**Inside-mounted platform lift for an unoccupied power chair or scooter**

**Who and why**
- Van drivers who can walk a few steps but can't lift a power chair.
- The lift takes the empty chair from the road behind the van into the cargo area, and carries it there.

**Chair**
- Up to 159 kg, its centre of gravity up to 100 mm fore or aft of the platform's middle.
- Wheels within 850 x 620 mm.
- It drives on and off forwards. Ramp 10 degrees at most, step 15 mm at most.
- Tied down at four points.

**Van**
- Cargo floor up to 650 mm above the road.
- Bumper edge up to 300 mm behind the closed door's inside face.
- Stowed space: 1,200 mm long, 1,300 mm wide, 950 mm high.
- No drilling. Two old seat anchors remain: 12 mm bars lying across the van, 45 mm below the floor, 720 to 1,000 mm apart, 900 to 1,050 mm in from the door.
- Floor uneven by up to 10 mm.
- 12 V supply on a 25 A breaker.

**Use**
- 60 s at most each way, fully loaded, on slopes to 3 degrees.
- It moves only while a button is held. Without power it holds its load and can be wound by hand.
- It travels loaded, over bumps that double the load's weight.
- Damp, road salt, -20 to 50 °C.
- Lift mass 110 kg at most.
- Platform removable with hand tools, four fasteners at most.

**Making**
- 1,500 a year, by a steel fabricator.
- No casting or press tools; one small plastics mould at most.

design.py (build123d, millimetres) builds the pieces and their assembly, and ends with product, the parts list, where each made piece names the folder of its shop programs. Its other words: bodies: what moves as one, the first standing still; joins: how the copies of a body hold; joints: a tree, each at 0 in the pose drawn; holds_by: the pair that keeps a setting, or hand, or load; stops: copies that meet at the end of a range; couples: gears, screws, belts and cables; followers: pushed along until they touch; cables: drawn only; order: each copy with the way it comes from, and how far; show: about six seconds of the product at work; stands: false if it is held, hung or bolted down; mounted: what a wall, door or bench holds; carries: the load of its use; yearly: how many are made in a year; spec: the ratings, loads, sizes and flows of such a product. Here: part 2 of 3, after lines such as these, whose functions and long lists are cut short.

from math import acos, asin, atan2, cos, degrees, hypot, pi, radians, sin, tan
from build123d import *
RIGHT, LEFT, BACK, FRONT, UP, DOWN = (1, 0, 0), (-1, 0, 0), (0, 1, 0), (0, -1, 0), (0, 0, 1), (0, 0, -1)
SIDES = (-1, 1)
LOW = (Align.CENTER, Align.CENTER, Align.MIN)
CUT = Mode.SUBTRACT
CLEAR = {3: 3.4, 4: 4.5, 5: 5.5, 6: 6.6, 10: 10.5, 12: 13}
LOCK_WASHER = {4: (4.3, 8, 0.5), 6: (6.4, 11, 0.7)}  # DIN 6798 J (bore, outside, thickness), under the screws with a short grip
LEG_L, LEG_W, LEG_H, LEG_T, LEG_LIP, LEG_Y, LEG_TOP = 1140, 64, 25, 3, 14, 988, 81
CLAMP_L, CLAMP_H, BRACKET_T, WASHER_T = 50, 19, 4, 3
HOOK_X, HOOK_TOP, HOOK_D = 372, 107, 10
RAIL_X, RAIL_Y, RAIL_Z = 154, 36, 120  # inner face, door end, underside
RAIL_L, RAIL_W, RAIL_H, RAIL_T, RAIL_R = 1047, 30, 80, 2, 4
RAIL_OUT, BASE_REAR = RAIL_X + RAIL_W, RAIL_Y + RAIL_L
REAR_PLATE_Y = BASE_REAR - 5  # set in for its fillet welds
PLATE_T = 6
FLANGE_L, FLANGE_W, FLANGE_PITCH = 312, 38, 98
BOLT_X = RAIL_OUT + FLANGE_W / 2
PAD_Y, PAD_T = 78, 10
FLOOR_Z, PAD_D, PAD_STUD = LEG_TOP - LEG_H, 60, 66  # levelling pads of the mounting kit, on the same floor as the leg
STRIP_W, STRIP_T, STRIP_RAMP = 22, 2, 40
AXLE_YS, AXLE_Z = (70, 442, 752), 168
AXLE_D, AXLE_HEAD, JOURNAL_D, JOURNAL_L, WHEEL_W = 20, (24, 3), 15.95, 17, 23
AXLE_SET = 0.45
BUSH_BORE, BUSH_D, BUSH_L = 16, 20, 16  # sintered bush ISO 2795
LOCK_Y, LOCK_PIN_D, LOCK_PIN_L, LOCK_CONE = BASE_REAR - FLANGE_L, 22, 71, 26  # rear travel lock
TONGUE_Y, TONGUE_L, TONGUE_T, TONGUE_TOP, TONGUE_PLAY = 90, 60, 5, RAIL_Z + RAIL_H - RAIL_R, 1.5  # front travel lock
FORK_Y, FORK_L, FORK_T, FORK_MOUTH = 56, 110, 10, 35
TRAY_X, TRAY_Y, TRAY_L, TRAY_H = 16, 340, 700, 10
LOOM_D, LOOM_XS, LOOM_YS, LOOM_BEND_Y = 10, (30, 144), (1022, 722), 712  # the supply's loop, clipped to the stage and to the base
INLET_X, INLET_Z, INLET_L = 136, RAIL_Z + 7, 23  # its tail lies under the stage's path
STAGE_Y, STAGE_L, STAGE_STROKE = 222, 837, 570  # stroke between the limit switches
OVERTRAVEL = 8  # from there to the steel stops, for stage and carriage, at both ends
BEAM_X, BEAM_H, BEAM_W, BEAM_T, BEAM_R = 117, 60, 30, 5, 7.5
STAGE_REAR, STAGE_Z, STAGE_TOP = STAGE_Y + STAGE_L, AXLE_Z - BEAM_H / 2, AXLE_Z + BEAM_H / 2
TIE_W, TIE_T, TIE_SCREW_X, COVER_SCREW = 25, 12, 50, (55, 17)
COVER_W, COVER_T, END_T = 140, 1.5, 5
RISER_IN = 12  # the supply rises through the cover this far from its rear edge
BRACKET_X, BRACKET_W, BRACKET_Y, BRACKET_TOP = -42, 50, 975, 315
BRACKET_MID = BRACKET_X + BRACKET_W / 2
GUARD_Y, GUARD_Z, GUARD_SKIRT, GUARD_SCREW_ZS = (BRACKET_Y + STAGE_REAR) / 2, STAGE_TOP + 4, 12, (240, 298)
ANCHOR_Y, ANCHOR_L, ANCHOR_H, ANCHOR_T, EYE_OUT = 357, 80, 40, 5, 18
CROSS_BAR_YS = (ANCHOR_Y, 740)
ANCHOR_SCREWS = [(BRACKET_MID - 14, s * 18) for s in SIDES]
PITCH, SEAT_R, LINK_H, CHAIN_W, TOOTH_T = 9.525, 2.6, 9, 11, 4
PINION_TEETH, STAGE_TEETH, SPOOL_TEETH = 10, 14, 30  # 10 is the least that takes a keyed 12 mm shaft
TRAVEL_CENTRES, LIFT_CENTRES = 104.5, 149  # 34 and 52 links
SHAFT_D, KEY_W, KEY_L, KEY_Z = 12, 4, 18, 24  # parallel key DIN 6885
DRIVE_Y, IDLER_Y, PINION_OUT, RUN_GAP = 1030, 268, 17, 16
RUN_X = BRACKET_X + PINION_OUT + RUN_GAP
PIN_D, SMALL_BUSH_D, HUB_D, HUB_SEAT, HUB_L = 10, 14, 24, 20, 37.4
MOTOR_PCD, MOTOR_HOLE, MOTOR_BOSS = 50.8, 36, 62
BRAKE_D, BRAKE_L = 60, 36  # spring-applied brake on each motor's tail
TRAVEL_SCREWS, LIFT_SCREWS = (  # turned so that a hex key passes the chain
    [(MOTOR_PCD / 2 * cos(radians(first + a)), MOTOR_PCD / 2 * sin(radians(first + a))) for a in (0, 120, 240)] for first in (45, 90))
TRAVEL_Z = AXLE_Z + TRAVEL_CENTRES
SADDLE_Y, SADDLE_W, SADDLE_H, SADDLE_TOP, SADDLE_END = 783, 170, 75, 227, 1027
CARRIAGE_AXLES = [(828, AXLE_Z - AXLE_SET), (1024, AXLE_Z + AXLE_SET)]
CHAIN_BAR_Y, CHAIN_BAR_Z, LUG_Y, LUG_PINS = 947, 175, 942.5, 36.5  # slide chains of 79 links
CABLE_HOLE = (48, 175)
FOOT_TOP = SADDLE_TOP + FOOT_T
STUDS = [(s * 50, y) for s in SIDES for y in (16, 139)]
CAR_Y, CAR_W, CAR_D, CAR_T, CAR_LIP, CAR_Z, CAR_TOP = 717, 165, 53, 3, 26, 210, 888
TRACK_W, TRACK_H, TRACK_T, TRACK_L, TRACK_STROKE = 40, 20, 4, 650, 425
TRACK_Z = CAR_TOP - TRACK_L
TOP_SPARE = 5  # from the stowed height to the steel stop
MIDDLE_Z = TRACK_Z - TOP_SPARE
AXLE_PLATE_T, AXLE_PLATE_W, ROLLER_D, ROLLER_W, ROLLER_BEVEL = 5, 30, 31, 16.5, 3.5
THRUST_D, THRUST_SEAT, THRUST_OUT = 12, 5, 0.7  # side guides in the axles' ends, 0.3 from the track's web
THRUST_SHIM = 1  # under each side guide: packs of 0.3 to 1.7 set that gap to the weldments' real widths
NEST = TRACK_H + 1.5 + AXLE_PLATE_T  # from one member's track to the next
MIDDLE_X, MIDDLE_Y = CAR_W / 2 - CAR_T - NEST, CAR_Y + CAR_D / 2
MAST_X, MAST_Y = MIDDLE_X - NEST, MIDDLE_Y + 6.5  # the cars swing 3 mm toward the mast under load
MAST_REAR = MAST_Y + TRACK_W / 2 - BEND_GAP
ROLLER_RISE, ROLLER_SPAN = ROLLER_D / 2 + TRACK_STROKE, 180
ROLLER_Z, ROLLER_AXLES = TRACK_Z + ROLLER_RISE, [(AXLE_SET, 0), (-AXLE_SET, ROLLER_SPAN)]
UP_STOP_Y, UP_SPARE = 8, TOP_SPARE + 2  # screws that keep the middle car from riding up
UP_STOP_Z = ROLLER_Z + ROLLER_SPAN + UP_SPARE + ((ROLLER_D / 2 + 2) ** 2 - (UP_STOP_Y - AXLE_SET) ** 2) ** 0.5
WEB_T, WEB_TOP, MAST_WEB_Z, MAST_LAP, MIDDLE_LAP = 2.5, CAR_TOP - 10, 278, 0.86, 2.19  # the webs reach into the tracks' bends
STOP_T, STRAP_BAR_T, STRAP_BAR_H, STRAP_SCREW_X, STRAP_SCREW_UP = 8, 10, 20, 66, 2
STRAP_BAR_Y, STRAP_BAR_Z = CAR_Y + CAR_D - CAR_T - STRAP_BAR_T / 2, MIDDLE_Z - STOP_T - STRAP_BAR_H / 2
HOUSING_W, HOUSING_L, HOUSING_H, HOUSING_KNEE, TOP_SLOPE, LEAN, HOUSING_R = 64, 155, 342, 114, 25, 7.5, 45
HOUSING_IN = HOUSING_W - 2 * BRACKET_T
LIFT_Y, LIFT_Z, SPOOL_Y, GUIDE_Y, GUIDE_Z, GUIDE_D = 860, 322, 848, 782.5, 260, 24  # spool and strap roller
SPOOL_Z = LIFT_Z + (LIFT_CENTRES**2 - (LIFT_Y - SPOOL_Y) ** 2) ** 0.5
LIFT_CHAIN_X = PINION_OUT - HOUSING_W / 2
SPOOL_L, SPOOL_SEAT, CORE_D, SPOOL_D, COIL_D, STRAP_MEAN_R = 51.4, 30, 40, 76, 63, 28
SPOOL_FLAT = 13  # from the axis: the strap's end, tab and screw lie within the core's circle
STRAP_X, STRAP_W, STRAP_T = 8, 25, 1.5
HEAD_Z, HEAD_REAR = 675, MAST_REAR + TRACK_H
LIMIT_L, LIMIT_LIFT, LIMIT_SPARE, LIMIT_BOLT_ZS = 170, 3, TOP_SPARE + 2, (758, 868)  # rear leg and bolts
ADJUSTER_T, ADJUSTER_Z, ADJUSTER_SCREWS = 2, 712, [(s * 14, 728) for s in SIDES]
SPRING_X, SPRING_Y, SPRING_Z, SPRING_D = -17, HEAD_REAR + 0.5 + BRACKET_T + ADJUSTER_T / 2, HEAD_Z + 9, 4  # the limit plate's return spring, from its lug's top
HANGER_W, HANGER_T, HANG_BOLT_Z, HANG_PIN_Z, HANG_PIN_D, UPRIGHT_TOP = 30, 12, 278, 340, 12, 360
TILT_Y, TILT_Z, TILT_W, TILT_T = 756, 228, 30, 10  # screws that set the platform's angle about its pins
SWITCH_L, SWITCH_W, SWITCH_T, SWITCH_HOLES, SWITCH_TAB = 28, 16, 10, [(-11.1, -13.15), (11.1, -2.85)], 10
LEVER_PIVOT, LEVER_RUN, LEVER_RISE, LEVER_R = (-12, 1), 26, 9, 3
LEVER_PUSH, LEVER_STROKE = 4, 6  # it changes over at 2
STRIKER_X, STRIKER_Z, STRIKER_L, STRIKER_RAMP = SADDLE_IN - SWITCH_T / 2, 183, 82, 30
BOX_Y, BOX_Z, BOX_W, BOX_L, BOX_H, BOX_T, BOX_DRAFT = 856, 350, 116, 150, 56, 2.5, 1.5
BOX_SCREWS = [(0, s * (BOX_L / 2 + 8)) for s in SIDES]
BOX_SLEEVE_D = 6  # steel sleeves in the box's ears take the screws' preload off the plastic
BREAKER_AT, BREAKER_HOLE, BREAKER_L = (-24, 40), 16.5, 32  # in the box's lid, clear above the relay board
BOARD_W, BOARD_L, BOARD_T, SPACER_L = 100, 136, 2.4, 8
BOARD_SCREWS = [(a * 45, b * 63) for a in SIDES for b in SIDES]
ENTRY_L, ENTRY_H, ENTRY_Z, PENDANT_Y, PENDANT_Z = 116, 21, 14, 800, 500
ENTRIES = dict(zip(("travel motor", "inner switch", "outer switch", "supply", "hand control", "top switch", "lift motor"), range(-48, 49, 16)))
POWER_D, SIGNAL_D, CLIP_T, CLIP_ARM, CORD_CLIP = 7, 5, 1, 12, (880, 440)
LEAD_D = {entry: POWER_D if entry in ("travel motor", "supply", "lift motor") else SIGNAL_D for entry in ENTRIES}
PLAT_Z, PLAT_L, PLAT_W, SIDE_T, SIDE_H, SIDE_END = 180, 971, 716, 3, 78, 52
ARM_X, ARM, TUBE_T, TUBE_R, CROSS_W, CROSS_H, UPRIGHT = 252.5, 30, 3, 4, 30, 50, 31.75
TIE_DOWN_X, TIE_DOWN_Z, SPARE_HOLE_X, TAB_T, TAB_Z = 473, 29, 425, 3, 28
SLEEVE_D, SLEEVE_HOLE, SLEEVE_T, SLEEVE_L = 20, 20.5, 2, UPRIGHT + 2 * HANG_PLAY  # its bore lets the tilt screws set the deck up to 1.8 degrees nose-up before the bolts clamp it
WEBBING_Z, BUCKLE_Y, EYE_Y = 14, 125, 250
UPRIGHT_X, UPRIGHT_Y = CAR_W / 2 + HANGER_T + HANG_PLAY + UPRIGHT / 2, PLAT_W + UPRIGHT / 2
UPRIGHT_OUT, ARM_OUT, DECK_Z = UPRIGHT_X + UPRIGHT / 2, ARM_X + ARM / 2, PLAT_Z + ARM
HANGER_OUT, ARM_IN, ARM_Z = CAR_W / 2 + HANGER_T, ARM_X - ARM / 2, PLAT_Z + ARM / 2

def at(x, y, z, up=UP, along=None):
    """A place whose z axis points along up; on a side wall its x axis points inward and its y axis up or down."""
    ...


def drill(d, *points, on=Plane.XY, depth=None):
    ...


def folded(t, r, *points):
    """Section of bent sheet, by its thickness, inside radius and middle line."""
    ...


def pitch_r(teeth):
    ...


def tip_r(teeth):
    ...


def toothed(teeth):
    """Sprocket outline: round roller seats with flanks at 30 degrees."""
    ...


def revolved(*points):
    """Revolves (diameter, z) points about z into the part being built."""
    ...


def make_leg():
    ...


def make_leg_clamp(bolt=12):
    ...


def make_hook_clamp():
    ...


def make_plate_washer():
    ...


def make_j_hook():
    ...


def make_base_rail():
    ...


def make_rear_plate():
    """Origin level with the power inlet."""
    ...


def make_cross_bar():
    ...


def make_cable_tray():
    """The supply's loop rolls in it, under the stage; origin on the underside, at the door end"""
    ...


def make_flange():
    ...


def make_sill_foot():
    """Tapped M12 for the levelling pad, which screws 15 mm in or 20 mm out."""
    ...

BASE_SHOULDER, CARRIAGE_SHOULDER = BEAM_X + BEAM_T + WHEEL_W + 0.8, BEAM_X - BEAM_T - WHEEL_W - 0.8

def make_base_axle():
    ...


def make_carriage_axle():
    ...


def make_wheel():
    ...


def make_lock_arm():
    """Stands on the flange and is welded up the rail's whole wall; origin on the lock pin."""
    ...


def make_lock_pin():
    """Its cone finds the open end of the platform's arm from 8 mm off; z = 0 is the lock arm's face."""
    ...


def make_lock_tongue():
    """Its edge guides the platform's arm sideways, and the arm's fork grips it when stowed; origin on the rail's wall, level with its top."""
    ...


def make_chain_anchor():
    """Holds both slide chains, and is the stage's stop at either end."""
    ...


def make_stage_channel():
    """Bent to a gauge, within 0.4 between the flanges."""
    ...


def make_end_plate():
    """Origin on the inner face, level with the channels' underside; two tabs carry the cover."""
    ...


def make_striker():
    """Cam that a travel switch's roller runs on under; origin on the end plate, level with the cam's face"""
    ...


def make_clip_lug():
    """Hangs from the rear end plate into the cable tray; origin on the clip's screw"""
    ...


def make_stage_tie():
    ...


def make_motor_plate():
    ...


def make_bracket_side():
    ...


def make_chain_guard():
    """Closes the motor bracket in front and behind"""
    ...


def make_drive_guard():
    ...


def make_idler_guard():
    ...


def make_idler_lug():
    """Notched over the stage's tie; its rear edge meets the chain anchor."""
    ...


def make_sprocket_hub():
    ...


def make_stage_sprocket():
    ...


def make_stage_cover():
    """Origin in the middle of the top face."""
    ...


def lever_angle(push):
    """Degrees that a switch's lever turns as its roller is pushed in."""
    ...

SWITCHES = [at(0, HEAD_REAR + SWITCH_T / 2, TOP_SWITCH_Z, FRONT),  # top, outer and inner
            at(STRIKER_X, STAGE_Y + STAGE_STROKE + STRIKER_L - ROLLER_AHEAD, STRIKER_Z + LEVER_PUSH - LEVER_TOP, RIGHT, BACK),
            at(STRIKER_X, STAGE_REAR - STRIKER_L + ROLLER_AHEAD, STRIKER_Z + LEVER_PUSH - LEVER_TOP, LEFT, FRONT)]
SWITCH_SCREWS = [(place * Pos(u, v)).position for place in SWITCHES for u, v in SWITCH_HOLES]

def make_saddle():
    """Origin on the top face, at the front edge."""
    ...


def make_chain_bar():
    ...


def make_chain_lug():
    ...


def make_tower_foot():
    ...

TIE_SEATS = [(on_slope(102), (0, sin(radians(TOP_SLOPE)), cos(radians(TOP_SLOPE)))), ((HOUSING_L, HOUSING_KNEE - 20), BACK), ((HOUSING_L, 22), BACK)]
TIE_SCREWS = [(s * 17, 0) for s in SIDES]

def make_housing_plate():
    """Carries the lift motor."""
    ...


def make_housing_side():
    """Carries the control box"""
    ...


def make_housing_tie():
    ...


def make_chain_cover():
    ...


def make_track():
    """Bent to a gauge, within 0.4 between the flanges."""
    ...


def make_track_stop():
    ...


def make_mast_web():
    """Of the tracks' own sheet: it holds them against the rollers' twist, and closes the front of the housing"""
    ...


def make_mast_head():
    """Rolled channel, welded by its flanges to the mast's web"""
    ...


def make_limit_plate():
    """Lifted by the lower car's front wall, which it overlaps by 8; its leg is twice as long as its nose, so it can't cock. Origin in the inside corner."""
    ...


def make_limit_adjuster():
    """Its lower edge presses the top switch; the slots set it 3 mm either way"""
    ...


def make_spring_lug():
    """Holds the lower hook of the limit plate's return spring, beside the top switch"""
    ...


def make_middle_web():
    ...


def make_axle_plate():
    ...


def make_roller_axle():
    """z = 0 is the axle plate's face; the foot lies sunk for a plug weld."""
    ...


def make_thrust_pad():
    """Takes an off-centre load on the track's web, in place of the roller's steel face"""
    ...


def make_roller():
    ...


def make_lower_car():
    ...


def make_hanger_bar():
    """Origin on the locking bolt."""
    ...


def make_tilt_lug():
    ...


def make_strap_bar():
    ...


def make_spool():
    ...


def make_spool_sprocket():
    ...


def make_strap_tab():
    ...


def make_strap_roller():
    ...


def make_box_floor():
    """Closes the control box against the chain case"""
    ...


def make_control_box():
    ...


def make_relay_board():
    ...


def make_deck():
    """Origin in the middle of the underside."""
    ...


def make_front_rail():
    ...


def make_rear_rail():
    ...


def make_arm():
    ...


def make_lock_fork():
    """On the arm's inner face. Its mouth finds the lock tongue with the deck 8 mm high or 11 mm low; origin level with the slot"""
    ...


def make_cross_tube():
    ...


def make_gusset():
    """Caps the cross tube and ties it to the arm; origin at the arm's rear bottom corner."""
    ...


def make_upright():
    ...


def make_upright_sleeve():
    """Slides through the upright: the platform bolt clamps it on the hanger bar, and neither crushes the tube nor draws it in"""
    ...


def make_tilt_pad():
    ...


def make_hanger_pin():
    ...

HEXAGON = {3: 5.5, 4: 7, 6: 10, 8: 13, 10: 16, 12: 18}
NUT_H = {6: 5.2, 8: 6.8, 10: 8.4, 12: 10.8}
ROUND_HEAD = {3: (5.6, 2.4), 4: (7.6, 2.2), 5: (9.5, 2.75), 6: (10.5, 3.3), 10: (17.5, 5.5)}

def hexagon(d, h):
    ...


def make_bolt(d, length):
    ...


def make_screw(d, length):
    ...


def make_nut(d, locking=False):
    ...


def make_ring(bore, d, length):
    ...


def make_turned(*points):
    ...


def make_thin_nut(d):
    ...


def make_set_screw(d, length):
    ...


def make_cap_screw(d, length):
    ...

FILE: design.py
def make_shoulder_bolt(d, length, thread, tail):
    return make_turned((0, 0.7 * d), (1.6 * d, 0.7 * d), (1.6 * d, 0), (d - 0.03, 0), (d - 0.03, -length), (thread, -length), (thread, -length - tail), (0, -length - tail))


def make_clevis_pin():
    a = -HOUSING_W - 0.3
    return make_turned((0, 3), (15, 3), (15, 0), (PIN_D - 0.05, 0), (PIN_D - 0.05, a), (8, a), (8, a - 1.1), (PIN_D - 0.05, a - 1.1), (PIN_D - 0.05, -70), (0, -70))

def make_e_clip():
    with BuildPart() as p:
        add(make_ring(8, 16, 1))
        Box(9, 7, 3, align=(Align.MIN, Align.CENTER, Align.CENTER), mode=CUT)
    return p.part


def make_wear_strip():
    """The level deck passes 8 mm above it, and slides on it when fully loaded; the nose is skived. The laminate grows much as the steel rail does."""
    with BuildPart() as p:
        with BuildSketch(Plane.YZ):
            Polygon((0, 0), (RAIL_L, 0), (RAIL_L, STRIP_T), (STRIP_RAMP, STRIP_T), (0, 0.5), align=None)
        extrude(amount=STRIP_W / 2, both=True)
    return p.part


def make_levelling_pad():
    """Stands on z = 0; the hexagon ends 19 above it."""
    with BuildPart() as p:
        revolved((0, 0), (PAD_D, 0), (PAD_D, 4), (22, 12), (12, 12), (12, 19 + PAD_STUD), (0, 19 + PAD_STUD))
        with BuildSketch(Plane.XY.offset(12)):
            RegularPolygon(HEXAGON[12] / 2, 6, major_radius=False)
        extrude(amount=7)
    return p.part


def clip_axis(d):
    """Where the cable lies in a P-clip whose screw stands at the origin."""
    return Pos(CLIP_ARM, 0, d / 2 + CLIP_T)


def make_p_clip(d):
    with BuildPart() as p:
        with Locations((-5, 0)):
            Box(CLIP_ARM + 5, 10, 2 * CLIP_T, align=(Align.MIN, Align.CENTER, Align.MIN))
        with Locations(clip_axis(d) * Rot(90, 0, 0)):
            Cylinder(d / 2 + CLIP_T - 0.1, 10)
            Cylinder(d / 2, 10, mode=CUT)
        drill(CLEAR[4], (0, 0))
    return p.part


def make_grommet(bore, hole, panel):
    return make_turned((bore, 2), (hole + 4, 2), (hole + 4, 0), (hole, 0), (hole, -panel), (hole + 2, -panel), (hole + 1, -panel - 2), (bore, -panel - 2))


def make_power_inlet():
    """The plug goes in at the flange, which bears on the outside of the rear plate."""
    with BuildPart() as p:
        revolved((0, 3), (22, 3), (22, 0), (16, 0), (16, -SIDE_T), (17.4, -SIDE_T), (15, -8), (15, -INLET_L), (0, -INLET_L))
        drill(4, (-3.5, 0, 3), (3.5, 0, 3), depth=14)
    return p.part


def make_motor_breaker():
    """Snaps into the control box's lid from outside; its button resets it."""
    return make_turned((0, 9), (9, 9), (9, 3), (22, 3), (22, 0), (16, 0), (16, -BOX_T), (17.4, -BOX_T), (15, -8), (15, -BREAKER_L), (0, -BREAKER_L))


def make_board_spacer():
    with BuildPart() as p:
        hexagon(3, SPACER_L)
        Cylinder(1.5, 5, align=(Align.CENTER, Align.CENTER, Align.MAX))
        drill(3, (0, 0, SPACER_L), depth=6)
    return p.part


def motor_face(depth, screws):
    """Mounting boss on z = 0 with three M6 holes and the output bore."""
    Cylinder(MOTOR_BOSS / 2, depth, align=(Align.CENTER, Align.CENTER, Align.MAX))
    drill(6, *screws, depth=11)
    drill(SHAFT_D + 0.06, (0, 0), depth=25)


def motor_brake(tail):
    """Adds the brake, with its release lever, to a motor whose tail ends at this height."""
    Cylinder(BRAKE_D / 2, tail + BRAKE_L, align=LOW)
    with Locations((0, 0, tail + BRAKE_L - 10)):
        Box(45, 8, 3, align=(Align.MIN, Align.CENTER, Align.CENTER))


def make_travel_motor():
    with BuildPart() as p:
        with Locations((-1, 4.5, -46.5)):
            Box(78, 76, 33)
        fillet(p.edges().filter_by(Axis.Y), 3)
        with Locations(at(-27, 42.5, -40, BACK)):
            Cylinder(38, 109, align=LOW)
            chamfer(p.edges().sort_by(Axis.Y)[-1], 2)
            motor_brake(109)
            Cylinder(3, 118 + BRAKE_L, align=LOW)  # hand override
        motor_face(30, TRAVEL_SCREWS)
    return p.part


def make_lift_motor():
    with BuildPart() as p:
        with BuildSketch(Plane.XY.offset(-58)) as s:
            Polygon((52, -29), (52, 32), (-72, 32), (-72, -31), (-40, -31), (-16, -55), (17, -45), align=None)
            fillet(s.vertices().sort_by(Axis.Y)[0], 25)
        extrude(amount=50)
        fillet(p.faces().sort_by(Axis.Z)[0].edges().sort_by(Axis.Y)[-1], 8)
        with Locations(at(-43, 20, -38, BACK)):
            Cylinder(18, 25, align=LOW)
        with Locations(at(-43, 43, -38, BACK)):
            Cylinder(36, 123, align=LOW)
            motor_brake(123)
        drill(8, (0, 0), on=at(-43, 166 + BRAKE_L, -38, BACK), depth=6)  # hand override
        with Locations(at(-43, 140, -70, DOWN)):
            Cylinder(8, 8, align=LOW)
            with Locations((0, 4), (0, -4)):
                Cylinder(2.5, 60, align=LOW)
        motor_face(8, LIFT_SCREWS)
    return p.part


def make_key():
    """In its place on the motor's shaft."""
    with BuildPart() as p:
        with BuildSketch(Plane.YZ.offset(SHAFT_D / 2 - 2.5)), Locations((0, KEY_Z)):
            SlotOverall(KEY_L, KEY_W, rotation=90)
        extrude(amount=KEY_W)
    return p.part


def make_motor_shaft():
    with BuildPart() as p:
        with Locations((0, 0, -24.8)):
            Cylinder(SHAFT_D / 2, 60, align=LOW)
        add(make_key(), mode=CUT)
    return p.part


def make_pinion():
    with BuildPart() as p:
        extrude(toothed(PINION_TEETH), TOOTH_T / 2, both=True)
        revolved((0, 2), (19, 2), (19, 6), (25, 6), (25, 17), (0, 17))
        drill(SHAFT_D, (0, 0))
        Box(SHAFT_D / 2 + 1.8, KEY_W, 40, align=(Align.MIN, Align.CENTER, Align.CENTER), mode=CUT)
        drill(5, (0, 11), on=Plane.YZ.offset(12.5), depth=12.5)
    return p.part


def make_chain(teeth, centres):
    """Endless chain from the pinion at the origin to a sprocket on +x; drawn as a band."""
    def loop(a, b):
        lean = acos((a - b) / centres)
        with BuildSketch() as s:
            Circle(a)
            with Locations((centres, 0)):
                Circle(b)
            top = [(centres + b * cos(lean), b * sin(lean)), (a * cos(lean), a * sin(lean))]
            Polygon(*top, *[(x, -y) for x, y in top[::-1]], align=None)
        return s.sketch

    a, b = pitch_r(PINION_TEETH), pitch_r(teeth)
    with BuildPart() as p:
        extrude(loop(a + LINK_H / 2, b + LINK_H / 2), CHAIN_W / 2, both=True)
        extrude(loop(a - SEAT_R, b - SEAT_R), CHAIN_W, both=True, mode=CUT)
        extrude(loop(tip_r(PINION_TEETH) + 0.05, tip_r(teeth) + 0.05), TOOTH_T / 2 + 0.3, both=True, mode=CUT)
    return p.part


def make_chain_bolt():
    with BuildPart() as p:
        Cylinder(3, 46, align=(Align.CENTER, Align.CENTER, Align.MAX))
        Box(TOOTH_T, LINK_H, 10, align=LOW)
        drill(3.7, (0, 6), on=Plane.YZ)
    return p.part


def make_strap_coil():
    """The turns, and the pierced end that lies on the spool's flat."""
    with BuildPart() as p:
        add(make_ring(CORE_D, COIL_D, STRAP_W).moved(Pos(0, 0, -STRAP_W / 2)))
        with Locations((SPOOL_FLAT, -10)):
            Box(STRAP_T, 28, STRAP_W, align=(Align.MIN, Align.MIN, Align.CENTER))
        drill(5, (0, 0), on=Plane.YZ.offset(SPOOL_FLAT + STRAP_T), depth=STRAP_T)
    return p.part

def make_strap_loop():
    with BuildPart() as p:
        with BuildSketch(Plane.YZ):
            RectangleRounded(STRAP_BAR_T + 2 * STRAP_T, STRAP_BAR_H + 2 * STRAP_T, 2 + STRAP_T)
            with Locations((STRAP_BAR_T / 2, 0)):
                Rectangle(2 * STRAP_T, 28, align=(Align.CENTER, Align.MIN))
            RectangleRounded(STRAP_BAR_T, STRAP_BAR_H, 2, mode=CUT)
        extrude(amount=STRAP_W / 2, both=True)
    return p.part


def make_switch():
    """The lever's side lies on y = 0; the tabs point along +x."""
    with BuildPart() as p:
        Box(SWITCH_L, SWITCH_W, SWITCH_T, align=(Align.CENTER, Align.MAX, Align.CENTER))
        with Locations(*[(SWITCH_L / 2, y) for y in (-3, -8, -13)]):
            Box(SWITCH_TAB, 0.8, 4.8, align=(Align.MIN, Align.CENTER, Align.CENTER))
        with Locations(LEVER_PIVOT):
            Cylinder(2, SWITCH_T)
            Box(6, 6, 5.2, mode=CUT)
        drill(1.6, LEVER_PIVOT)
        drill(3.1, *SWITCH_HOLES)
    return p.part


def make_switch_lever():
    """Origin on the pivot; the roller is drawn in one with it"""
    with BuildPart() as p:
        with BuildSketch():
            SlotCenterPoint((LEVER_RUN / 2, LEVER_RISE / 2), (0, 0), 1)
            with Locations((LEVER_RUN, LEVER_RISE)):
                Circle(LEVER_R)
        extrude(amount=2.5, both=True)
        Cylinder(0.75, SWITCH_T)
    return p.part


def make_cable_entry():
    """Each hole is 0.5 smaller than its lead, which it grips and seals."""
    with BuildPart() as p:
        with Locations((BOX_W / 2 - 2, 0)):
            Box(8, ENTRY_L + 4, ENTRY_H + 2, align=LOW)
        add(make_control_box(), mode=CUT)
        for entry, y in ENTRIES.items():
            drill(LEAD_D[entry] - 0.5, (y, ENTRY_Z), on=Plane.YZ)
    return p.part


def make_hand_control():
    with BuildPart() as p:
        with BuildSketch():
            RectangleRounded(42, 110, 12)
        extrude(amount=24)
        fillet(p.edges().group_by(Axis.Z)[-1], 4)
        with Locations((0, 30, 24), (0, 2, 24)):
            Cylinder(9, 3, align=LOW)
        with Locations((0, -26, 24)):
            Cylinder(7, 5, align=LOW)  # key lock
            Box(1.5, 7, 12, mode=CUT)
    return p.part


def make_tiedown_tab():
    """The four tie-down parts share an origin: the screw hole, on the rail's outer face."""
    with BuildPart() as p:
        with BuildSketch(Plane.XZ) as s:
            Polygon((-13, -18), (13, -18), (23, TAB_Z + 7), (-23, TAB_Z + 7), align=None)
            fillet(s.vertices().group_by(Axis.Y)[0], 15)
            fillet(s.vertices().group_by(Axis.Y)[-1], 7)
            with Locations((0, TAB_Z)):
                SlotOverall(STRAP_W + 5, 4, mode=CUT)
        extrude(amount=TAB_T)
        drill(CLEAR[10], (0, 0), on=Plane.XZ)
    return p.part


def make_tiedown_screw():
    with BuildPart() as p:
        add(make_screw(10, 20))
        with BuildSketch(Plane.XY.offset(ROUND_HEAD[10][1])):
            RegularPolygon(3, 6, major_radius=False)
        extrude(amount=-3.5, mode=CUT)
    return p.part


def make_s_hook():
    eye, bow, span = 15, 19, 78
    lean = degrees(asin((eye + bow) / span))
    with BuildPart() as p:
        with BuildLine(Plane.XY.offset(WEBBING_Z)) as path:
            ring = CenterArc((0, EYE_Y), eye, lean - 280, 280)
            shank = Line(ring @ 1, ring @ 1 + (ring % 1) * span * cos(radians(lean)))
            hook = JernArc(shank @ 1, shank % 1, bow, -205)
            Line(hook @ 1, hook @ 1 + (hook % 1) * 18)
        wire = path.wire()
        with BuildSketch(Plane(wire @ 0, z_dir=wire % 0)):
            Circle(4.5)
        sweep(path=wire)
    return p.part

def make_buckle():
    with BuildPart() as p:
        with BuildSketch(Plane.YZ) as s, Locations((BUCKLE_Y, WEBBING_Z)):
            Polygon((0, -5), (66, -5), (66, 3), (44, 15), (14, 15), (0, 5), align=None)
        extrude(amount=16, both=True)
        fillet(p.edges().filter_by(Axis.X).group_by(Axis.Z)[-1], 18)
        with Locations((0, BUCKLE_Y, WEBBING_Z)):
            Box(STRAP_W + 1, 140, STRAP_T + 0.1, mode=CUT)
            with Locations((0, 4, 8), (0, 38, 16), (0, 62, 6)):
                Box(STRAP_W + 1, 12, 12, mode=CUT)  # round the cam lever
            with Locations((0, 24, 15)), GridLocations(0, 4, 1, 3):
                Box(STRAP_W + 1, 1.5, 3, mode=CUT)  # thumb grip
            with Locations((0, 40, 5)):
                Cylinder(3, 34, rotation=(0, 90, 0))  # the cam's rivet
    return p.part


def make_webbing():
    with BuildPart() as p:
        with BuildSketch(Plane.YZ):
            add(folded(STRAP_T, 4, (0.5, TAB_Z + 7.5), (7, TAB_Z + 7.5), (32, WEBBING_Z), (EYE_Y - 24, WEBBING_Z)))
            with Locations((-TAB_T / 2, TAB_Z + 4.5)):
                RectangleRounded(TAB_T + 4, 8.4, 2)
                Rectangle(TAB_T, 5, mode=CUT)
            with Locations((EYE_Y - 18, WEBBING_Z)):
                SlotOverall(24, 12)
            with Locations((52, WEBBING_Z + 1), (BUCKLE_Y - 16, WEBBING_Z + 1)):
                Rectangle(28, 2.5)  # sewn lap and folded end
        extrude(amount=STRAP_W / 2 - 0.5, both=True)
        add(make_s_hook(), mode=CUT)
    return p.part


# ---------------------------------------------------------------- places that the assembly and its joints share

def inward(s):
    return (-s, 0, 0)


def outward(s):
    return (s, 0, 0)


BASE_WHEELS = [at(s * BASE_SHOULDER, y, AXLE_Z + AXLE_SET, inward(s)) for s in SIDES for y in AXLE_YS]
CARRIAGE_WHEELS = [at(s * CARRIAGE_SHOULDER, y, z, outward(s)) for s in SIDES for y, z in CARRIAGE_AXLES]
MEMBERS = [(MAST_X, MAST_Y, TRACK_Z), (MIDDLE_X, MIDDLE_Y, MIDDLE_Z)]  # back, middle and foot of each pair of tracks
ROLLERS = [at(s * (x + NEST - AXLE_PLATE_T), y + u, z + ROLLER_RISE + v, inward(s)) for x, y, z in MEMBERS for s in SIDES for u, v in ROLLER_AXLES]
TRAVEL_MOTOR, LIFT_MOTOR = at(BRACKET_X, DRIVE_Y, TRAVEL_Z, RIGHT), at(-HOUSING_W / 2, LIFT_Y, LIFT_Z, RIGHT)
HUBS = [at(BRACKET_MID, y, AXLE_Z, RIGHT) for y in (DRIVE_Y, IDLER_Y)]
SPOOL, GUIDE, BOX = at(0, SPOOL_Y, SPOOL_Z, RIGHT), at(0, GUIDE_Y, GUIDE_Z, RIGHT), at(HOUSING_W / 2 + COVER_T, BOX_Y, BOX_Z, RIGHT)
LEVERS = [(place * Pos(*LEVER_PIVOT), lever_angle(push)) for place, push in zip(SWITCHES, (LEVER_PUSH - LIMIT_LIFT, 0, LEVER_PUSH))]
LOOM_Z, GUARD_X = RAIL_Z + COVER_T + CLIP_T + LOOM_D / 2, BRACKET_X + BRACKET_W + COVER_T
CLIPS = [at(LOOM_XS[1] - CLIP_ARM, LOOM_YS[1], RAIL_Z + COVER_T),  # in the tray, under the stage, on the motor bracket and on the tower
         at(LOOM_XS[0] - CLIP_T - LOOM_D / 2, LOOM_YS[0], LOOM_Z + 1.5 + CLIP_ARM, RIGHT, DOWN),
         at(GUARD_X, GUARD_Y, GUARD_SCREW_ZS[1], RIGHT, DOWN),
         at(TIE_SCREWS[1][0], MAST_REAR + HOUSING_L + COVER_T, FOOT_TOP + TIE_SEATS[1][0][1], BACK)]
PENDANT_CLIP = at(HOUSING_W / 2, *CORD_CLIP, RIGHT, UP)
UPPER_RUN, LOWER_RUN = AXLE_Z + pitch_r(STAGE_TEETH), AXLE_Z - pitch_r(STAGE_TEETH)
EARS = [at(RUN_X, ANCHOR_Y + s * ANCHOR_L / 2, LOWER_RUN, (0, s, 0)) for s in SIDES]

if __name__ == "__main__":
    nut12, lock_nut, nut6, plate_washer = make_nut(12), make_nut(10, True), make_nut(6), make_plate_washer()
    m3, m4, m6 = make_screw(3, 14), make_screw(4, 6), make_screw(6, 12)
    wheel, roller, track, stop, pinion = make_wheel(), make_roller(), make_track(), make_track_stop(), make_pinion()
    bush, hook, channel_bar, end_plate = make_ring(BUSH_BORE, BUSH_D + 0.04, BUSH_L), make_j_hook(), make_stage_channel(), make_end_plate()
    small_bush = make_turned((PIN_D, 2), (18, 2), (18, 0), (SMALL_BUSH_D + 0.04, 0), (SMALL_BUSH_D + 0.04, -10), (PIN_D, -10))
    sprocket, tab, webbing, buckle, s_hook = make_stage_sprocket(), make_tiedown_tab(), make_webbing(), make_buckle(), make_s_hook()
    flip, clamp_top, flange_top = Rot(180, 0, 0), LEG_TOP + BRACKET_T, RAIL_Z + PLATE_T
    wheels, motors = BASE_WHEELS + CARRIAGE_WHEELS, [TRAVEL_MOTOR, LIFT_MOTOR]
    tracks = [at(s * x, y, z, UP, (0, -s, 0)) for x, y, z in MEMBERS for s in SIDES]
    ties = [at(0, MAST_REAR + y, FOOT_TOP + z, way) for (y, z), way in TIE_SEATS]
    corners = [Pos(s * TIE_DOWN_X, y, PLAT_Z + TIE_DOWN_Z) * Rot(0, 0, turn) for y, turn in ((0, 0), (PLAT_W, 180)) for s in SIDES]
    motor_screws = [motor * Pos(y, z, BRACKET_T) for motor, screws in zip(motors, (TRAVEL_SCREWS, LIFT_SCREWS)) for y, z in screws]
    tie_screws = [place * Pos(x, y, COVER_T) for place in ties for x, y in TIE_SCREWS]
    housing_screws, guard_screw = tie_screws[:3] + tie_screws[4:], at(GUARD_X, GUARD_Y, GUARD_SCREW_ZS[0], RIGHT)
    cover_screws = [Pos(s * COVER_SCREW[0], y, STAGE_TOP + COVER_T) for s in SIDES for y in (STAGE_Y + COVER_SCREW[1], STAGE_REAR - COVER_SCREW[1])]
    box_screws = [BOX * Pos(x, y, BOX_T) for x, y in BOX_SCREWS]
    bar_screws = [at(s * STRAP_SCREW_X, CAR_Y + CAR_D, STRAP_BAR_Z + STRAP_SCREW_UP, BACK) for s in SIDES]
    on_washer = {d: Pos(0, 0, t) for d, (_, _, t) in LOCK_WASHER.items()}
    tilts, bolts = [at(s * UPRIGHT_X, TILT_Y, TILT_Z, BACK) for s in SIDES], [at(s * HANGER_OUT, UPRIGHT_Y, HANG_BOLT_Z, outward(s)) for s in SIDES]
    strap_clamp = SPOOL * at(SPOOL_FLAT + STRAP_T, 0, STRAP_X, RIGHT, UP)
    assembly = Compound(children=[
        at(0, LEG_Y, LEG_TOP, RIGHT, FRONT) * make_leg(),  # Leg-1
        *[at(s * BOLT_X, LEG_Y, clamp_top, RIGHT, FRONT) * make_leg_clamp() for s in SIDES],  # Leg clamp
        *[at(s * HOOK_X, LEG_Y, clamp_top, RIGHT, FRONT) * make_hook_clamp() for s in SIDES],  # Hook clamp
        *[Pos(s * HOOK_X, LEG_Y, HOOK_TOP) * hook for s in SIDES],  # J hook
        *[Pos(s * HOOK_X, LEG_Y, clamp_top) * lock_nut for s in SIDES],  # Hook nut
        *[Pos(s * BOLT_X, LEG_Y, LEG_TOP - LEG_T - WASHER_T) * flip * make_bolt(12, 70) for s in SIDES],  # Leg bolt
        *[Pos(s * BOLT_X, LEG_Y, z) * Rot(0, 0, turn) * plate_washer for z, turn in ((LEG_TOP - LEG_T - WASHER_T, 90), (RAIL_Z - WASHER_T, 0), (flange_top, 0)) for s in SIDES],  # Plate washer
        *[Pos(s * BOLT_X, LEG_Y, z) * nut12 for z in (clamp_top, RAIL_Z - WASHER_T - NUT_H[12], flange_top + WASHER_T) for s in SIDES],  # Leg nut

        *[at(s * (RAIL_X + RAIL_W / 2), BASE_REAR, RAIL_Z + RAIL_H / 2, FRONT) * make_base_rail() for s in SIDES],  # Base rail
        at(0, REAR_PLATE_Y, INLET_Z, FRONT) * make_rear_plate(),  # Rear plate-1
        *[Pos(0, y, RAIL_Z - PLATE_T) * make_cross_bar() for y in CROSS_BAR_YS],  # Cross bar
        *[Pos(s * BOLT_X, BASE_REAR - FLANGE_L / 2, RAIL_Z) * Rot(0, 0, 90 - 90 * s) * make_flange() for s in SIDES],  # Flange
        *[Pos(s * (RAIL_X + RAIL_W / 2), PAD_Y, RAIL_Z - PAD_T) * make_sill_foot() for s in SIDES],  # Sill foot
        *[Pos(s * (RAIL_X + RAIL_W / 2), PAD_Y, FLOOR_Z) * make_levelling_pad() for s in SIDES],  # Levelling pad
        *[Pos(s * (RAIL_X + RAIL_W / 2), PAD_Y, RAIL_Z - PAD_T - NUT_H[12]) * nut12 for s in SIDES],  # Pad nut
        Pos((RAIL_X + TRAY_X) / 2, TRAY_Y, RAIL_Z) * make_cable_tray(),  # Cable tray-1
        *[Pos(s * (RAIL_X + RAIL_W / 2), RAIL_Y, RAIL_Z + RAIL_H) * make_wear_strip() for s in SIDES],  # Wear strip
        *[place * make_base_axle() for place in BASE_WHEELS],  # Base axle
        *[Pos(s * ARM_X, LOCK_Y + PLATE_T / 2, ARM_Z) * Rot(0, 0, 90 - 90 * s) * Rot(90, 0, 0) * make_lock_arm() for s in SIDES],  # Lock arm
        *[at(s * ARM_X, LOCK_Y, ARM_Z, FRONT) * make_lock_pin() for s in SIDES],  # Lock pin
        *[at(s * RAIL_OUT, TONGUE_Y + TONGUE_L / 2, TONGUE_TOP, UP, outward(s)) * make_lock_tongue() for s in SIDES],  # Lock tongue
        *[place * Pos(0, 0, 0.3) * wheel for place in wheels],  # Wheel
        *[place * Pos(0, 0, 0.5) * bush for place in wheels + ROLLERS],  # Bush
        *[place * Pos(0, 0, JOURNAL_L) * make_ring(6.4, 22, 2) for place in BASE_WHEELS],  # Wheel washer
        *[place * Pos(0, 0, JOURNAL_L + 2) * m6 for place in BASE_WHEELS],  # Wheel screw
        Pos(BRACKET_MID, ANCHOR_Y, RAIL_Z) * make_chain_anchor(),  # Chain anchor-1
        *[Pos(x, ANCHOR_Y + y, RAIL_Z - PLATE_T) * flip * m6 for x, y in ANCHOR_SCREWS],  # Anchor screw
        *[ear * Pos(0, 0, EYE_OUT - 6) * make_chain_bolt() for ear in EARS],  # Chain bolt
        *[ear * Pos(0, 0, z) * nut6 for z in (0, -ANCHOR_T - NUT_H[6]) for ear in EARS],  # Chain nut

        *[at(s * BEAM_X, STAGE_Y + STAGE_L / 2, AXLE_Z, BACK, (0, 0, k * s)) * channel_bar for k in SIDES for s in SIDES],  # Stage channel
        Pos(0, STAGE_Y, STAGE_Z) * end_plate,  # End plate-1
        Pos(0, STAGE_REAR, STAGE_Z) * Rot(0, 0, 180) * end_plate,  # End plate-2
        Pos(0, STAGE_Y + TIE_W / 2, STAGE_Z) * make_stage_tie(),  # Stage tie-1
        *[at(s * TIE_SCREW_X, STAGE_Y - END_T, STAGE_Z + TIE_T / 2, FRONT) * m6 for s in SIDES],  # End screw
        Pos(BRACKET_X, DRIVE_Y, AXLE_Z) * make_motor_plate(),  # Motor plate-1
        at(BRACKET_X + BRACKET_W - BRACKET_T, DRIVE_Y, AXLE_Z, RIGHT) * make_bracket_side(),  # Bracket side-1

        at(GUARD_X, GUARD_Y, GUARD_Z, UP, BACK) * make_chain_guard(),  # Chain guard-1
        guard_screw * on_washer[4] * m4,  # Guard screw-1
        *[at(x, IDLER_Y, AXLE_Z, RIGHT) * make_idler_lug() for x in (BRACKET_X, BRACKET_X + BRACKET_W - BRACKET_T)],  # Idler lug
        Pos(HUBS[0].position) * make_drive_guard(),  # Drive guard-1
        Pos(HUBS[1].position) * make_idler_guard(),  # Idler guard-1
        *[at(STRIKER_X, y, STRIKER_Z, (way, 0, 0), (0, way, 0)) * make_striker() for y, way in ((STAGE_Y, 1), (STAGE_REAR, -1))],  # Striker
        at(*CLIPS[1].position, RIGHT) * make_clip_lug(),  # Clip lug-1
        *[hub * make_sprocket_hub() for hub in HUBS],  # Sprocket hub
        *[hub * Pos(0, 0, s * RUN_GAP / 2) * sprocket for hub, s in ((HUBS[0], -1), (HUBS[0], 1), (HUBS[1], 1))],  # Stage sprocket
        *[hub * Rot(turn, 0, 0) * Pos(0, 0, length / 2) * small_bush for hub, length in zip([*HUBS, SPOOL], (HUB_L, HUB_L, SPOOL_L)) for turn in (180, 0)],  # Flanged bush
        *[hub * Pos(0, 0, BRACKET_W / 2) * make_shoulder_bolt(PIN_D, BRACKET_W, 8, 13) for hub in HUBS],  # Sprocket bolt
        *[hub * flip * Pos(0, 0, BRACKET_W / 2) * make_nut(8, True) for hub in HUBS],  # Sprocket nut
        TRAVEL_MOTOR * make_travel_motor(),  # Travel motor-1
        TRAVEL_MOTOR * make_motor_shaft(),  # Travel shaft-1
        LIFT_MOTOR * make_lift_motor(),  # Lift motor-1
        LIFT_MOTOR * make_motor_shaft(),  # Lift shaft-1
        *[motor * Pos(0, 0, PINION_OUT) * pinion for motor in motors],  # Pinion
        *[motor * make_key() for motor in motors],  # Key
        *[motor * at(12.5, 0, PINION_OUT + 11, RIGHT) * make_set_screw(5, 5) for motor in motors],  # Set screw
        *[place * make_ring(6.4, 12, 1.6) for place in motor_screws],  # Motor washer
        *[place * Pos(0, 0, 1.6) * m6 for place in motor_screws],  # Motor screw
        TRAVEL_MOTOR * Pos(0, 0, PINION_OUT) * Rot(0, 0, -90) * make_chain(STAGE_TEETH, TRAVEL_CENTRES),  # Travel chain-1
        Pos(0, STAGE_Y + STAGE_L / 2, STAGE_TOP + COVER_T) * make_stage_cover(),  # Stage cover-1
        *[place * on_washer[4] * m4 for place in cover_screws],  # Cover screw
        Pos(LOOM_XS[0], STAGE_REAR - RISER_IN, STAGE_TOP + COVER_T) * make_grommet(LOOM_D, LOOM_D + 4, COVER_T),  # Cover grommet-1

        Pos(0, SADDLE_Y, SADDLE_TOP) * make_saddle(),  # Saddle-1
        *[place * make_carriage_axle() for place in CARRIAGE_WHEELS],  # Carriage axle

        Pos(0, CHAIN_BAR_Y, CHAIN_BAR_Z) * make_chain_bar(),  # Chain bar-1
        at(RUN_X, LUG_Y, UPPER_RUN, RIGHT) * make_chain_lug(),  # Chain lug-1
        Pos(CABLE_HOLE[0], SADDLE_Y + CABLE_HOLE[1], SADDLE_TOP) * make_grommet(11, 16, PLATE_T),  # Grommet-1
        *[Pos(x, SADDLE_Y + y, SADDLE_TOP - PLATE_T) * flip * make_bolt(10, 35) for x, y in STUDS],  # Tower bolt
        *[Pos(x, SADDLE_Y + y, FOOT_TOP) * lock_nut for x, y in STUDS],  # Tower nut
        *[place * make_switch() for place in SWITCHES],  # Limit switch
        *[pivot * Rot(0, 0, -angle) * make_switch_lever() for pivot, angle in LEVERS],  # Switch lever
        *[at(*v, way) * Pos(0, 0, SWITCH_T / 2) * m3 for v, way in zip(SWITCH_SCREWS, [BACK] * 2 + [LEFT] * 4)],  # Switch screw

        Pos(0, SADDLE_Y, SADDLE_TOP) * make_tower_foot(),  # Tower foot-1
        at(-HOUSING_W / 2, MAST_REAR, FOOT_TOP, RIGHT) * make_housing_plate(),  # Housing plate-1
        at(HOUSING_IN / 2, MAST_REAR, FOOT_TOP, RIGHT) * make_housing_side(),  # Housing side-1
        *[place * make_housing_tie() for place in ties],  # Housing tie
        Pos(0, MAST_REAR, FOOT_TOP) * make_chain_cover(),  # Chain cover-1
        *[place * on_washer[4] * m4 for place in housing_screws],  # Housing screw
        *[place * track for place in tracks],  # Track
        *[place * stop for place in tracks],  # Track stop
        at(0, MAST_REAR, MAST_WEB_Z, FRONT) * make_mast_web(),  # Mast web-1
        at(0, HEAD_REAR, HEAD_Z, UP, LEFT) * make_mast_head(),  # Mast head-1
        Pos(SPRING_X, HEAD_REAR, SPRING_Z) * make_spring_lug(),  # Spring lug-1
        *[at(s * MAST_X, MAST_Y - s * UP_STOP_Y, UP_STOP_Z, inward(s)) * make_cap_screw(4, 12) for s in SIDES],  # Up stop
        Pos(0, HEAD_REAR + 0.5, CAR_TOP) * make_limit_plate(),  # Limit plate-1
        at(0, HEAD_REAR + 0.5 + BRACKET_T, ADJUSTER_Z, BACK, LEFT) * make_limit_adjuster(),  # Limit adjuster-1
        *[at(x, HEAD_REAR + 0.5 + BRACKET_T + ADJUSTER_T, z, BACK) * m4 for x, z in ADJUSTER_SCREWS],  # Adjuster screw
        *[at(0, HEAD_REAR + 5, z, BACK) * make_shoulder_bolt(5, 5, 4, 6) for z in LIMIT_BOLT_ZS],  # Limit bolt
        SPOOL * make_spool(),  # Spool-1
        SPOOL * Pos(0, 0, LIFT_CHAIN_X) * make_spool_sprocket(),  # Spool sprocket-1
        SPOOL * Pos(0, 0, STRAP_X) * make_strap_coil(),  # Strap coil-1
        strap_clamp * make_strap_tab(),  # Strap tab-1
        strap_clamp * Pos(0, 0, WEB_T) * make_screw(5, 10),  # Tab screw-1
        GUIDE * make_strap_roller(),  # Strap roller-1
        *[place * flip * Pos(0, 0, HOUSING_W / 2) * make_clevis_pin() for place in (SPOOL, GUIDE)],  # Clevis pin
        *[place * Pos(0, 0, HOUSING_W / 2 + 0.35) * Rot(0, 0, -90) * make_e_clip() for place in (SPOOL, GUIDE)],  # E clip
        LIFT_MOTOR * Pos(0, 0, PINION_OUT) * Rot(0, 0, degrees(atan2(SPOOL_Z - LIFT_Z, SPOOL_Y - LIFT_Y))) * make_chain(SPOOL_TEETH, LIFT_CENTRES),  # Lift chain-1
        BOX * make_box_floor(),  # Box floor-1
        *[BOX * Pos(x, y) * make_board_spacer() for x, y in BOARD_SCREWS],  # Board spacer
        BOX * Pos(0, 0, SPACER_L) * make_relay_board(),  # Relay board-1
        *[BOX * Pos(x, y, SPACER_L + BOARD_T) * make_screw(3, 6) for x, y in BOARD_SCREWS],  # Board screw
        BOX * make_control_box(),  # Control box-1
        BOX * Pos(*BREAKER_AT, BOX_H) * make_motor_breaker(),  # Motor breaker-1
        *[BOX * Pos(x, y) * make_ring(4.3, BOX_SLEEVE_D, BOX_T) for x, y in BOX_SCREWS],  # Box sleeve
        *[place * on_washer[4] * make_screw(4, 8) for place in box_screws],  # Box screw
        *[place * make_ring(*LOCK_WASHER[4]) for place in [guard_screw, *cover_screws, *housing_screws, *box_screws]],  # Lock washer
        BOX * make_cable_entry(),  # Cable entry-1
        at(HOUSING_W / 2, PENDANT_Y, PENDANT_Z, RIGHT) * make_hand_control(),  # Hand control-1
        at(INLET_X, REAR_PLATE_Y, INLET_Z, BACK) * make_power_inlet(),  # Power inlet-1
        *[place * make_p_clip(LOOM_D) for place in CLIPS],  # Cable clip
        PENDANT_CLIP * make_p_clip(SIGNAL_D),  # Cord clip-1
        *[place * Pos(0, 0, 2 * CLIP_T) * make_screw(4, 8) for place in [*CLIPS, PENDANT_CLIP]],  # Clip screw

        at(0, MIDDLE_Y - TRACK_W / 2 + WEB_T, MIDDLE_Z, FRONT) * make_middle_web(),  # Middle web-1
        *[at(s * (x + NEST - AXLE_PLATE_T / 2), y, z + ROLLER_RISE, RIGHT) * make_axle_plate() for x, y, z in MEMBERS for s in SIDES],  # Axle plate
        *[place * make_roller_axle() for place in ROLLERS],  # Roller axle
        *[place * Pos(0, 0, ROLLER_W - THRUST_SEAT) * make_ring(5, 10, THRUST_SHIM) for place in ROLLERS],  # Thrust shim
        *[place * Pos(0, 0, ROLLER_W - THRUST_SEAT + THRUST_SHIM) * make_thrust_pad() for place in ROLLERS],  # Thrust pad
        *[place * Pos(0, 0, 0.4) * roller for place in ROLLERS],  # Roller
        Pos(0, CAR_Y, CAR_Z) * make_lower_car(),  # Lower car-1
        *[at(s * (CAR_W + HANGER_T) / 2, UPRIGHT_Y, HANG_BOLT_Z, RIGHT) * make_hanger_bar() for s in SIDES],  # Hanger bar
        Pos(0, STRAP_BAR_Y, STRAP_BAR_Z) * make_strap_bar(),  # Strap bar-1
        Pos(STRAP_X, STRAP_BAR_Y, STRAP_BAR_Z) * make_strap_loop(),  # Strap loop-1
        *[place * make_ring(*LOCK_WASHER[6]) for place in bar_screws],  # Bar lock washer
        *[place * on_washer[6] * m6 for place in bar_screws],  # Strap bar screw

        Pos(0, PLAT_W / 2, DECK_Z) * make_deck(),  # Deck-1
        at(0, SIDE_T, PLAT_Z, FRONT) * make_front_rail(),  # Front rail-1
        at(0, PLAT_W, PLAT_Z, FRONT) * make_rear_rail(),  # Rear rail-1
        *[at(s * ARM_X, SIDE_T, ARM_Z, BACK) * make_arm() for s in SIDES],  # Arm
        *[at(s * (ARM_IN - FORK_T / 2), FORK_Y, TONGUE_TOP - TONGUE_T / 2, RIGHT) * make_lock_fork() for s in SIDES],  # Lock fork
        *[at(s * (ARM_OUT + UPRIGHT_OUT) / 2, PLAT_W + CROSS_W / 2, DECK_Z + CROSS_H / 2, RIGHT) * make_cross_tube() for s in SIDES],  # Cross tube
        *[at(s * (ARM_OUT + PLATE_T / 2), PLAT_W + CROSS_W, PLAT_Z, RIGHT) * make_gusset() for s in SIDES],  # Gusset
        *[Pos(s * UPRIGHT_X, UPRIGHT_Y, DECK_Z) * make_upright() for s in SIDES],  # Upright
        *[at(s * (UPRIGHT_OUT + 2.5), UPRIGHT_Y, HANG_PIN_Z, inward(s)) * make_hanger_pin() for s in SIDES],  # Hanger pin

        *[place * make_upright_sleeve() for place in bolts],  # Upright sleeve
        *[place * Pos(0, 0, SLEEVE_L) * make_ring(13, 24, 2.5) for place in bolts],  # Platform washer
        *[place * Pos(0, 0, SLEEVE_L + 2.5) * make_bolt(12, 45) for place in bolts],  # Platform bolt
        *[at(s * UPRIGHT_X, PLAT_W + UPRIGHT, TILT_Z, BACK) * make_tilt_pad() for s in SIDES],  # Tilt pad
        *[place * make_tilt_lug() for place in tilts],  # Tilt lug
        *[at(s * UPRIGHT_X, PLAT_W + UPRIGHT + PLATE_T + 20, TILT_Z, BACK) * make_set_screw(10, 20) for s in SIDES],  # Tilt screw
        *[place * Pos(0, 0, TILT_T) * make_thin_nut(10) for place in tilts],  # Tilt nut
        *[place * tab for place in corners],  # Tiedown tab
        *[place * webbing for place in corners],  # Tiedown webbing
        *[place * buckle for place in corners],  # Tiedown buckle
        *[place * s_hook for place in corners],  # Tiedown hook
        *[place * at(0, -TAB_T, 0, FRONT) * make_tiedown_screw() for place in corners],  # Tiedown screw
        *[place * at(0, SIDE_T, 0, BACK) * lock_nut for place in corners],  # Tiedown nut
    ])


# ---------------------------------------------------------------- product

COPIES = {}  # how many there are of each piece


def pieces(entry, **counts):
    """Entries for pieces of one kind; Leg_clamp=2 stands for two copies of Leg clamp."""
    COPIES.update({key.replace("_", " "): count for key, count in counts.items()})
    return {key.replace("_", " "): entry if "bought" in entry else {"folder": key.lower(), **entry} for key in counts}


def made(material, finish, **counts):
    return pieces({"material": material, "finish": finish}, **counts)


def bought(name, more={}, **counts):
    return pieces({"bought": name, **more}, **counts)


def n(*names):
    """Copies by name: "Wheel" is all of them, "Wheel 1 4" the first and fourth."""
    found = []
    for name in names:
        piece = name.rstrip("0123456789 ")
        found += [f"{piece}-{i}" for i in name[len(piece):].split() or range(1, COPIES[piece] + 1)]
    return found


def join(how, a, b):
    """Joins two lists of copies in order; the shorter list is shared out evenly."""
    a, b = n(a), n(b)
    count = max(len(a), len(b))
    return [[a[i * len(a) // count], b[i * len(b) // count], how] for i in range(count)]


def put(way, travel, *names):
    return {"put": [c for name in names for c in ([name] if name[0] == "@" else n(name))], "from": way, "travel": travel}


def by(path, *names):
    return {"put": n(*names), "path": path}


def paired(travel, left, right, way=1):
    """A left and a right copy, each from its own side (way = -1: from the middle)."""
    return [put((-way, 0, 0), travel, left), put((way, 0, 0), travel, right)]


def group(name, first, *steps):
    return {"group": name, "steps": [{"put": n(first)}, *steps]}


def thread(male, d, start, end):
    return {"male": male, "d": d, "pitch": {3: 0.5, 4: 0.7, 5: 0.8, 6: 1, 8: 1.25, 12: 1.75}[d], "from": start, "to": end}


def hinge(name, on, place, span=None, axis=RIGHT):
    return {"name": name, "type": "hinge", "on": on, "moves": name, "at": tuple(place.position), "axis": axis, **({"range": span} if span else {})}


def gearmotor(screws, grams):
    return {"finish": BLACK, "material": S235, "grams": grams, "threads": [thread(False, 6, (x, y, 0), (x, y, -11)) for x, y in screws]}


def slide(name, on, point, axis, span):
    return {"name": name, "type": "slide", "on": on, "moves": name, "at": point, "axis": axis, "range": span}


def cable(d, finish, *points):
    return {"d": d, "finish": finish, "through": points}


S235, S355, BLACK, ZINC = "mild steel S235", "structural steel S355", "#55585e paint", "zinc steel"
STEEL, BRONZE, WEBBING = {"finish": ZINC, "material": S235}, {"finish": "bronze", "material": "sintered bronze"}, {"finish": "black fabric", "material": "polyester webbing"}
HARD, PLASTIC, RUBBER = {"finish": ZINC, "material": "steel C45"}, {"finish": "black plastic", "material": "PA6"}, {"finish": "black rubber", "material": "rubber EPDM"}
SPRING_STEEL, LAMINATE = {"finish": "blackened steel", "material": "spring steel"}, {"finish": "black plastic", "material": "phenolic laminate"}
BRAKE = ", with spring-applied brake 60 Nm at the output, hand release and through shaft"  # its 10 W coil lies across the motor's leads
TRAVEL_UNIT, LIFT_UNIT = "self-locking worm gearmotor 12 V 170 W, 25 Nm at 25 rpm" + BRAKE, "self-locking worm gearmotor 12 V 235 W, 32 Nm at 27 rpm" + BRAKE
SWITCH_UNIT, TIE_DOWN = "V3 micro switch with roller lever, change-over, 0.5 N, 12 V 5 A", "cam-buckle tie-down 25 mm with S-hook and end tab"
CHAIN_FEED, STRAP_FEED = STAGE_TEETH * PITCH / 360, radians(STRAP_MEAN_R)  # mm a degree
TRAVEL_FEED, LIFT_FEED = CHAIN_FEED * PINION_TEETH / STAGE_TEETH, STRAP_FEED * PINION_TEETH / SPOOL_TEETH
TRAVEL_TURN, LIFT_TURN = STAGE_STROKE / TRAVEL_FEED, 2 * TRACK_STROKE / LIFT_FEED
SLIDE_SPAN, LIFT_SPAN = [-OVERTRAVEL, STAGE_STROKE + OVERTRAVEL], [-TOP_SPARE, 2 * TRACK_STROKE]  # between the steel stops
OUT = {"after": {"travel motor": TRAVEL_TURN}}
STRAP_Y = GUIDE_Y - GUIDE_D / 2 - STRAP_T
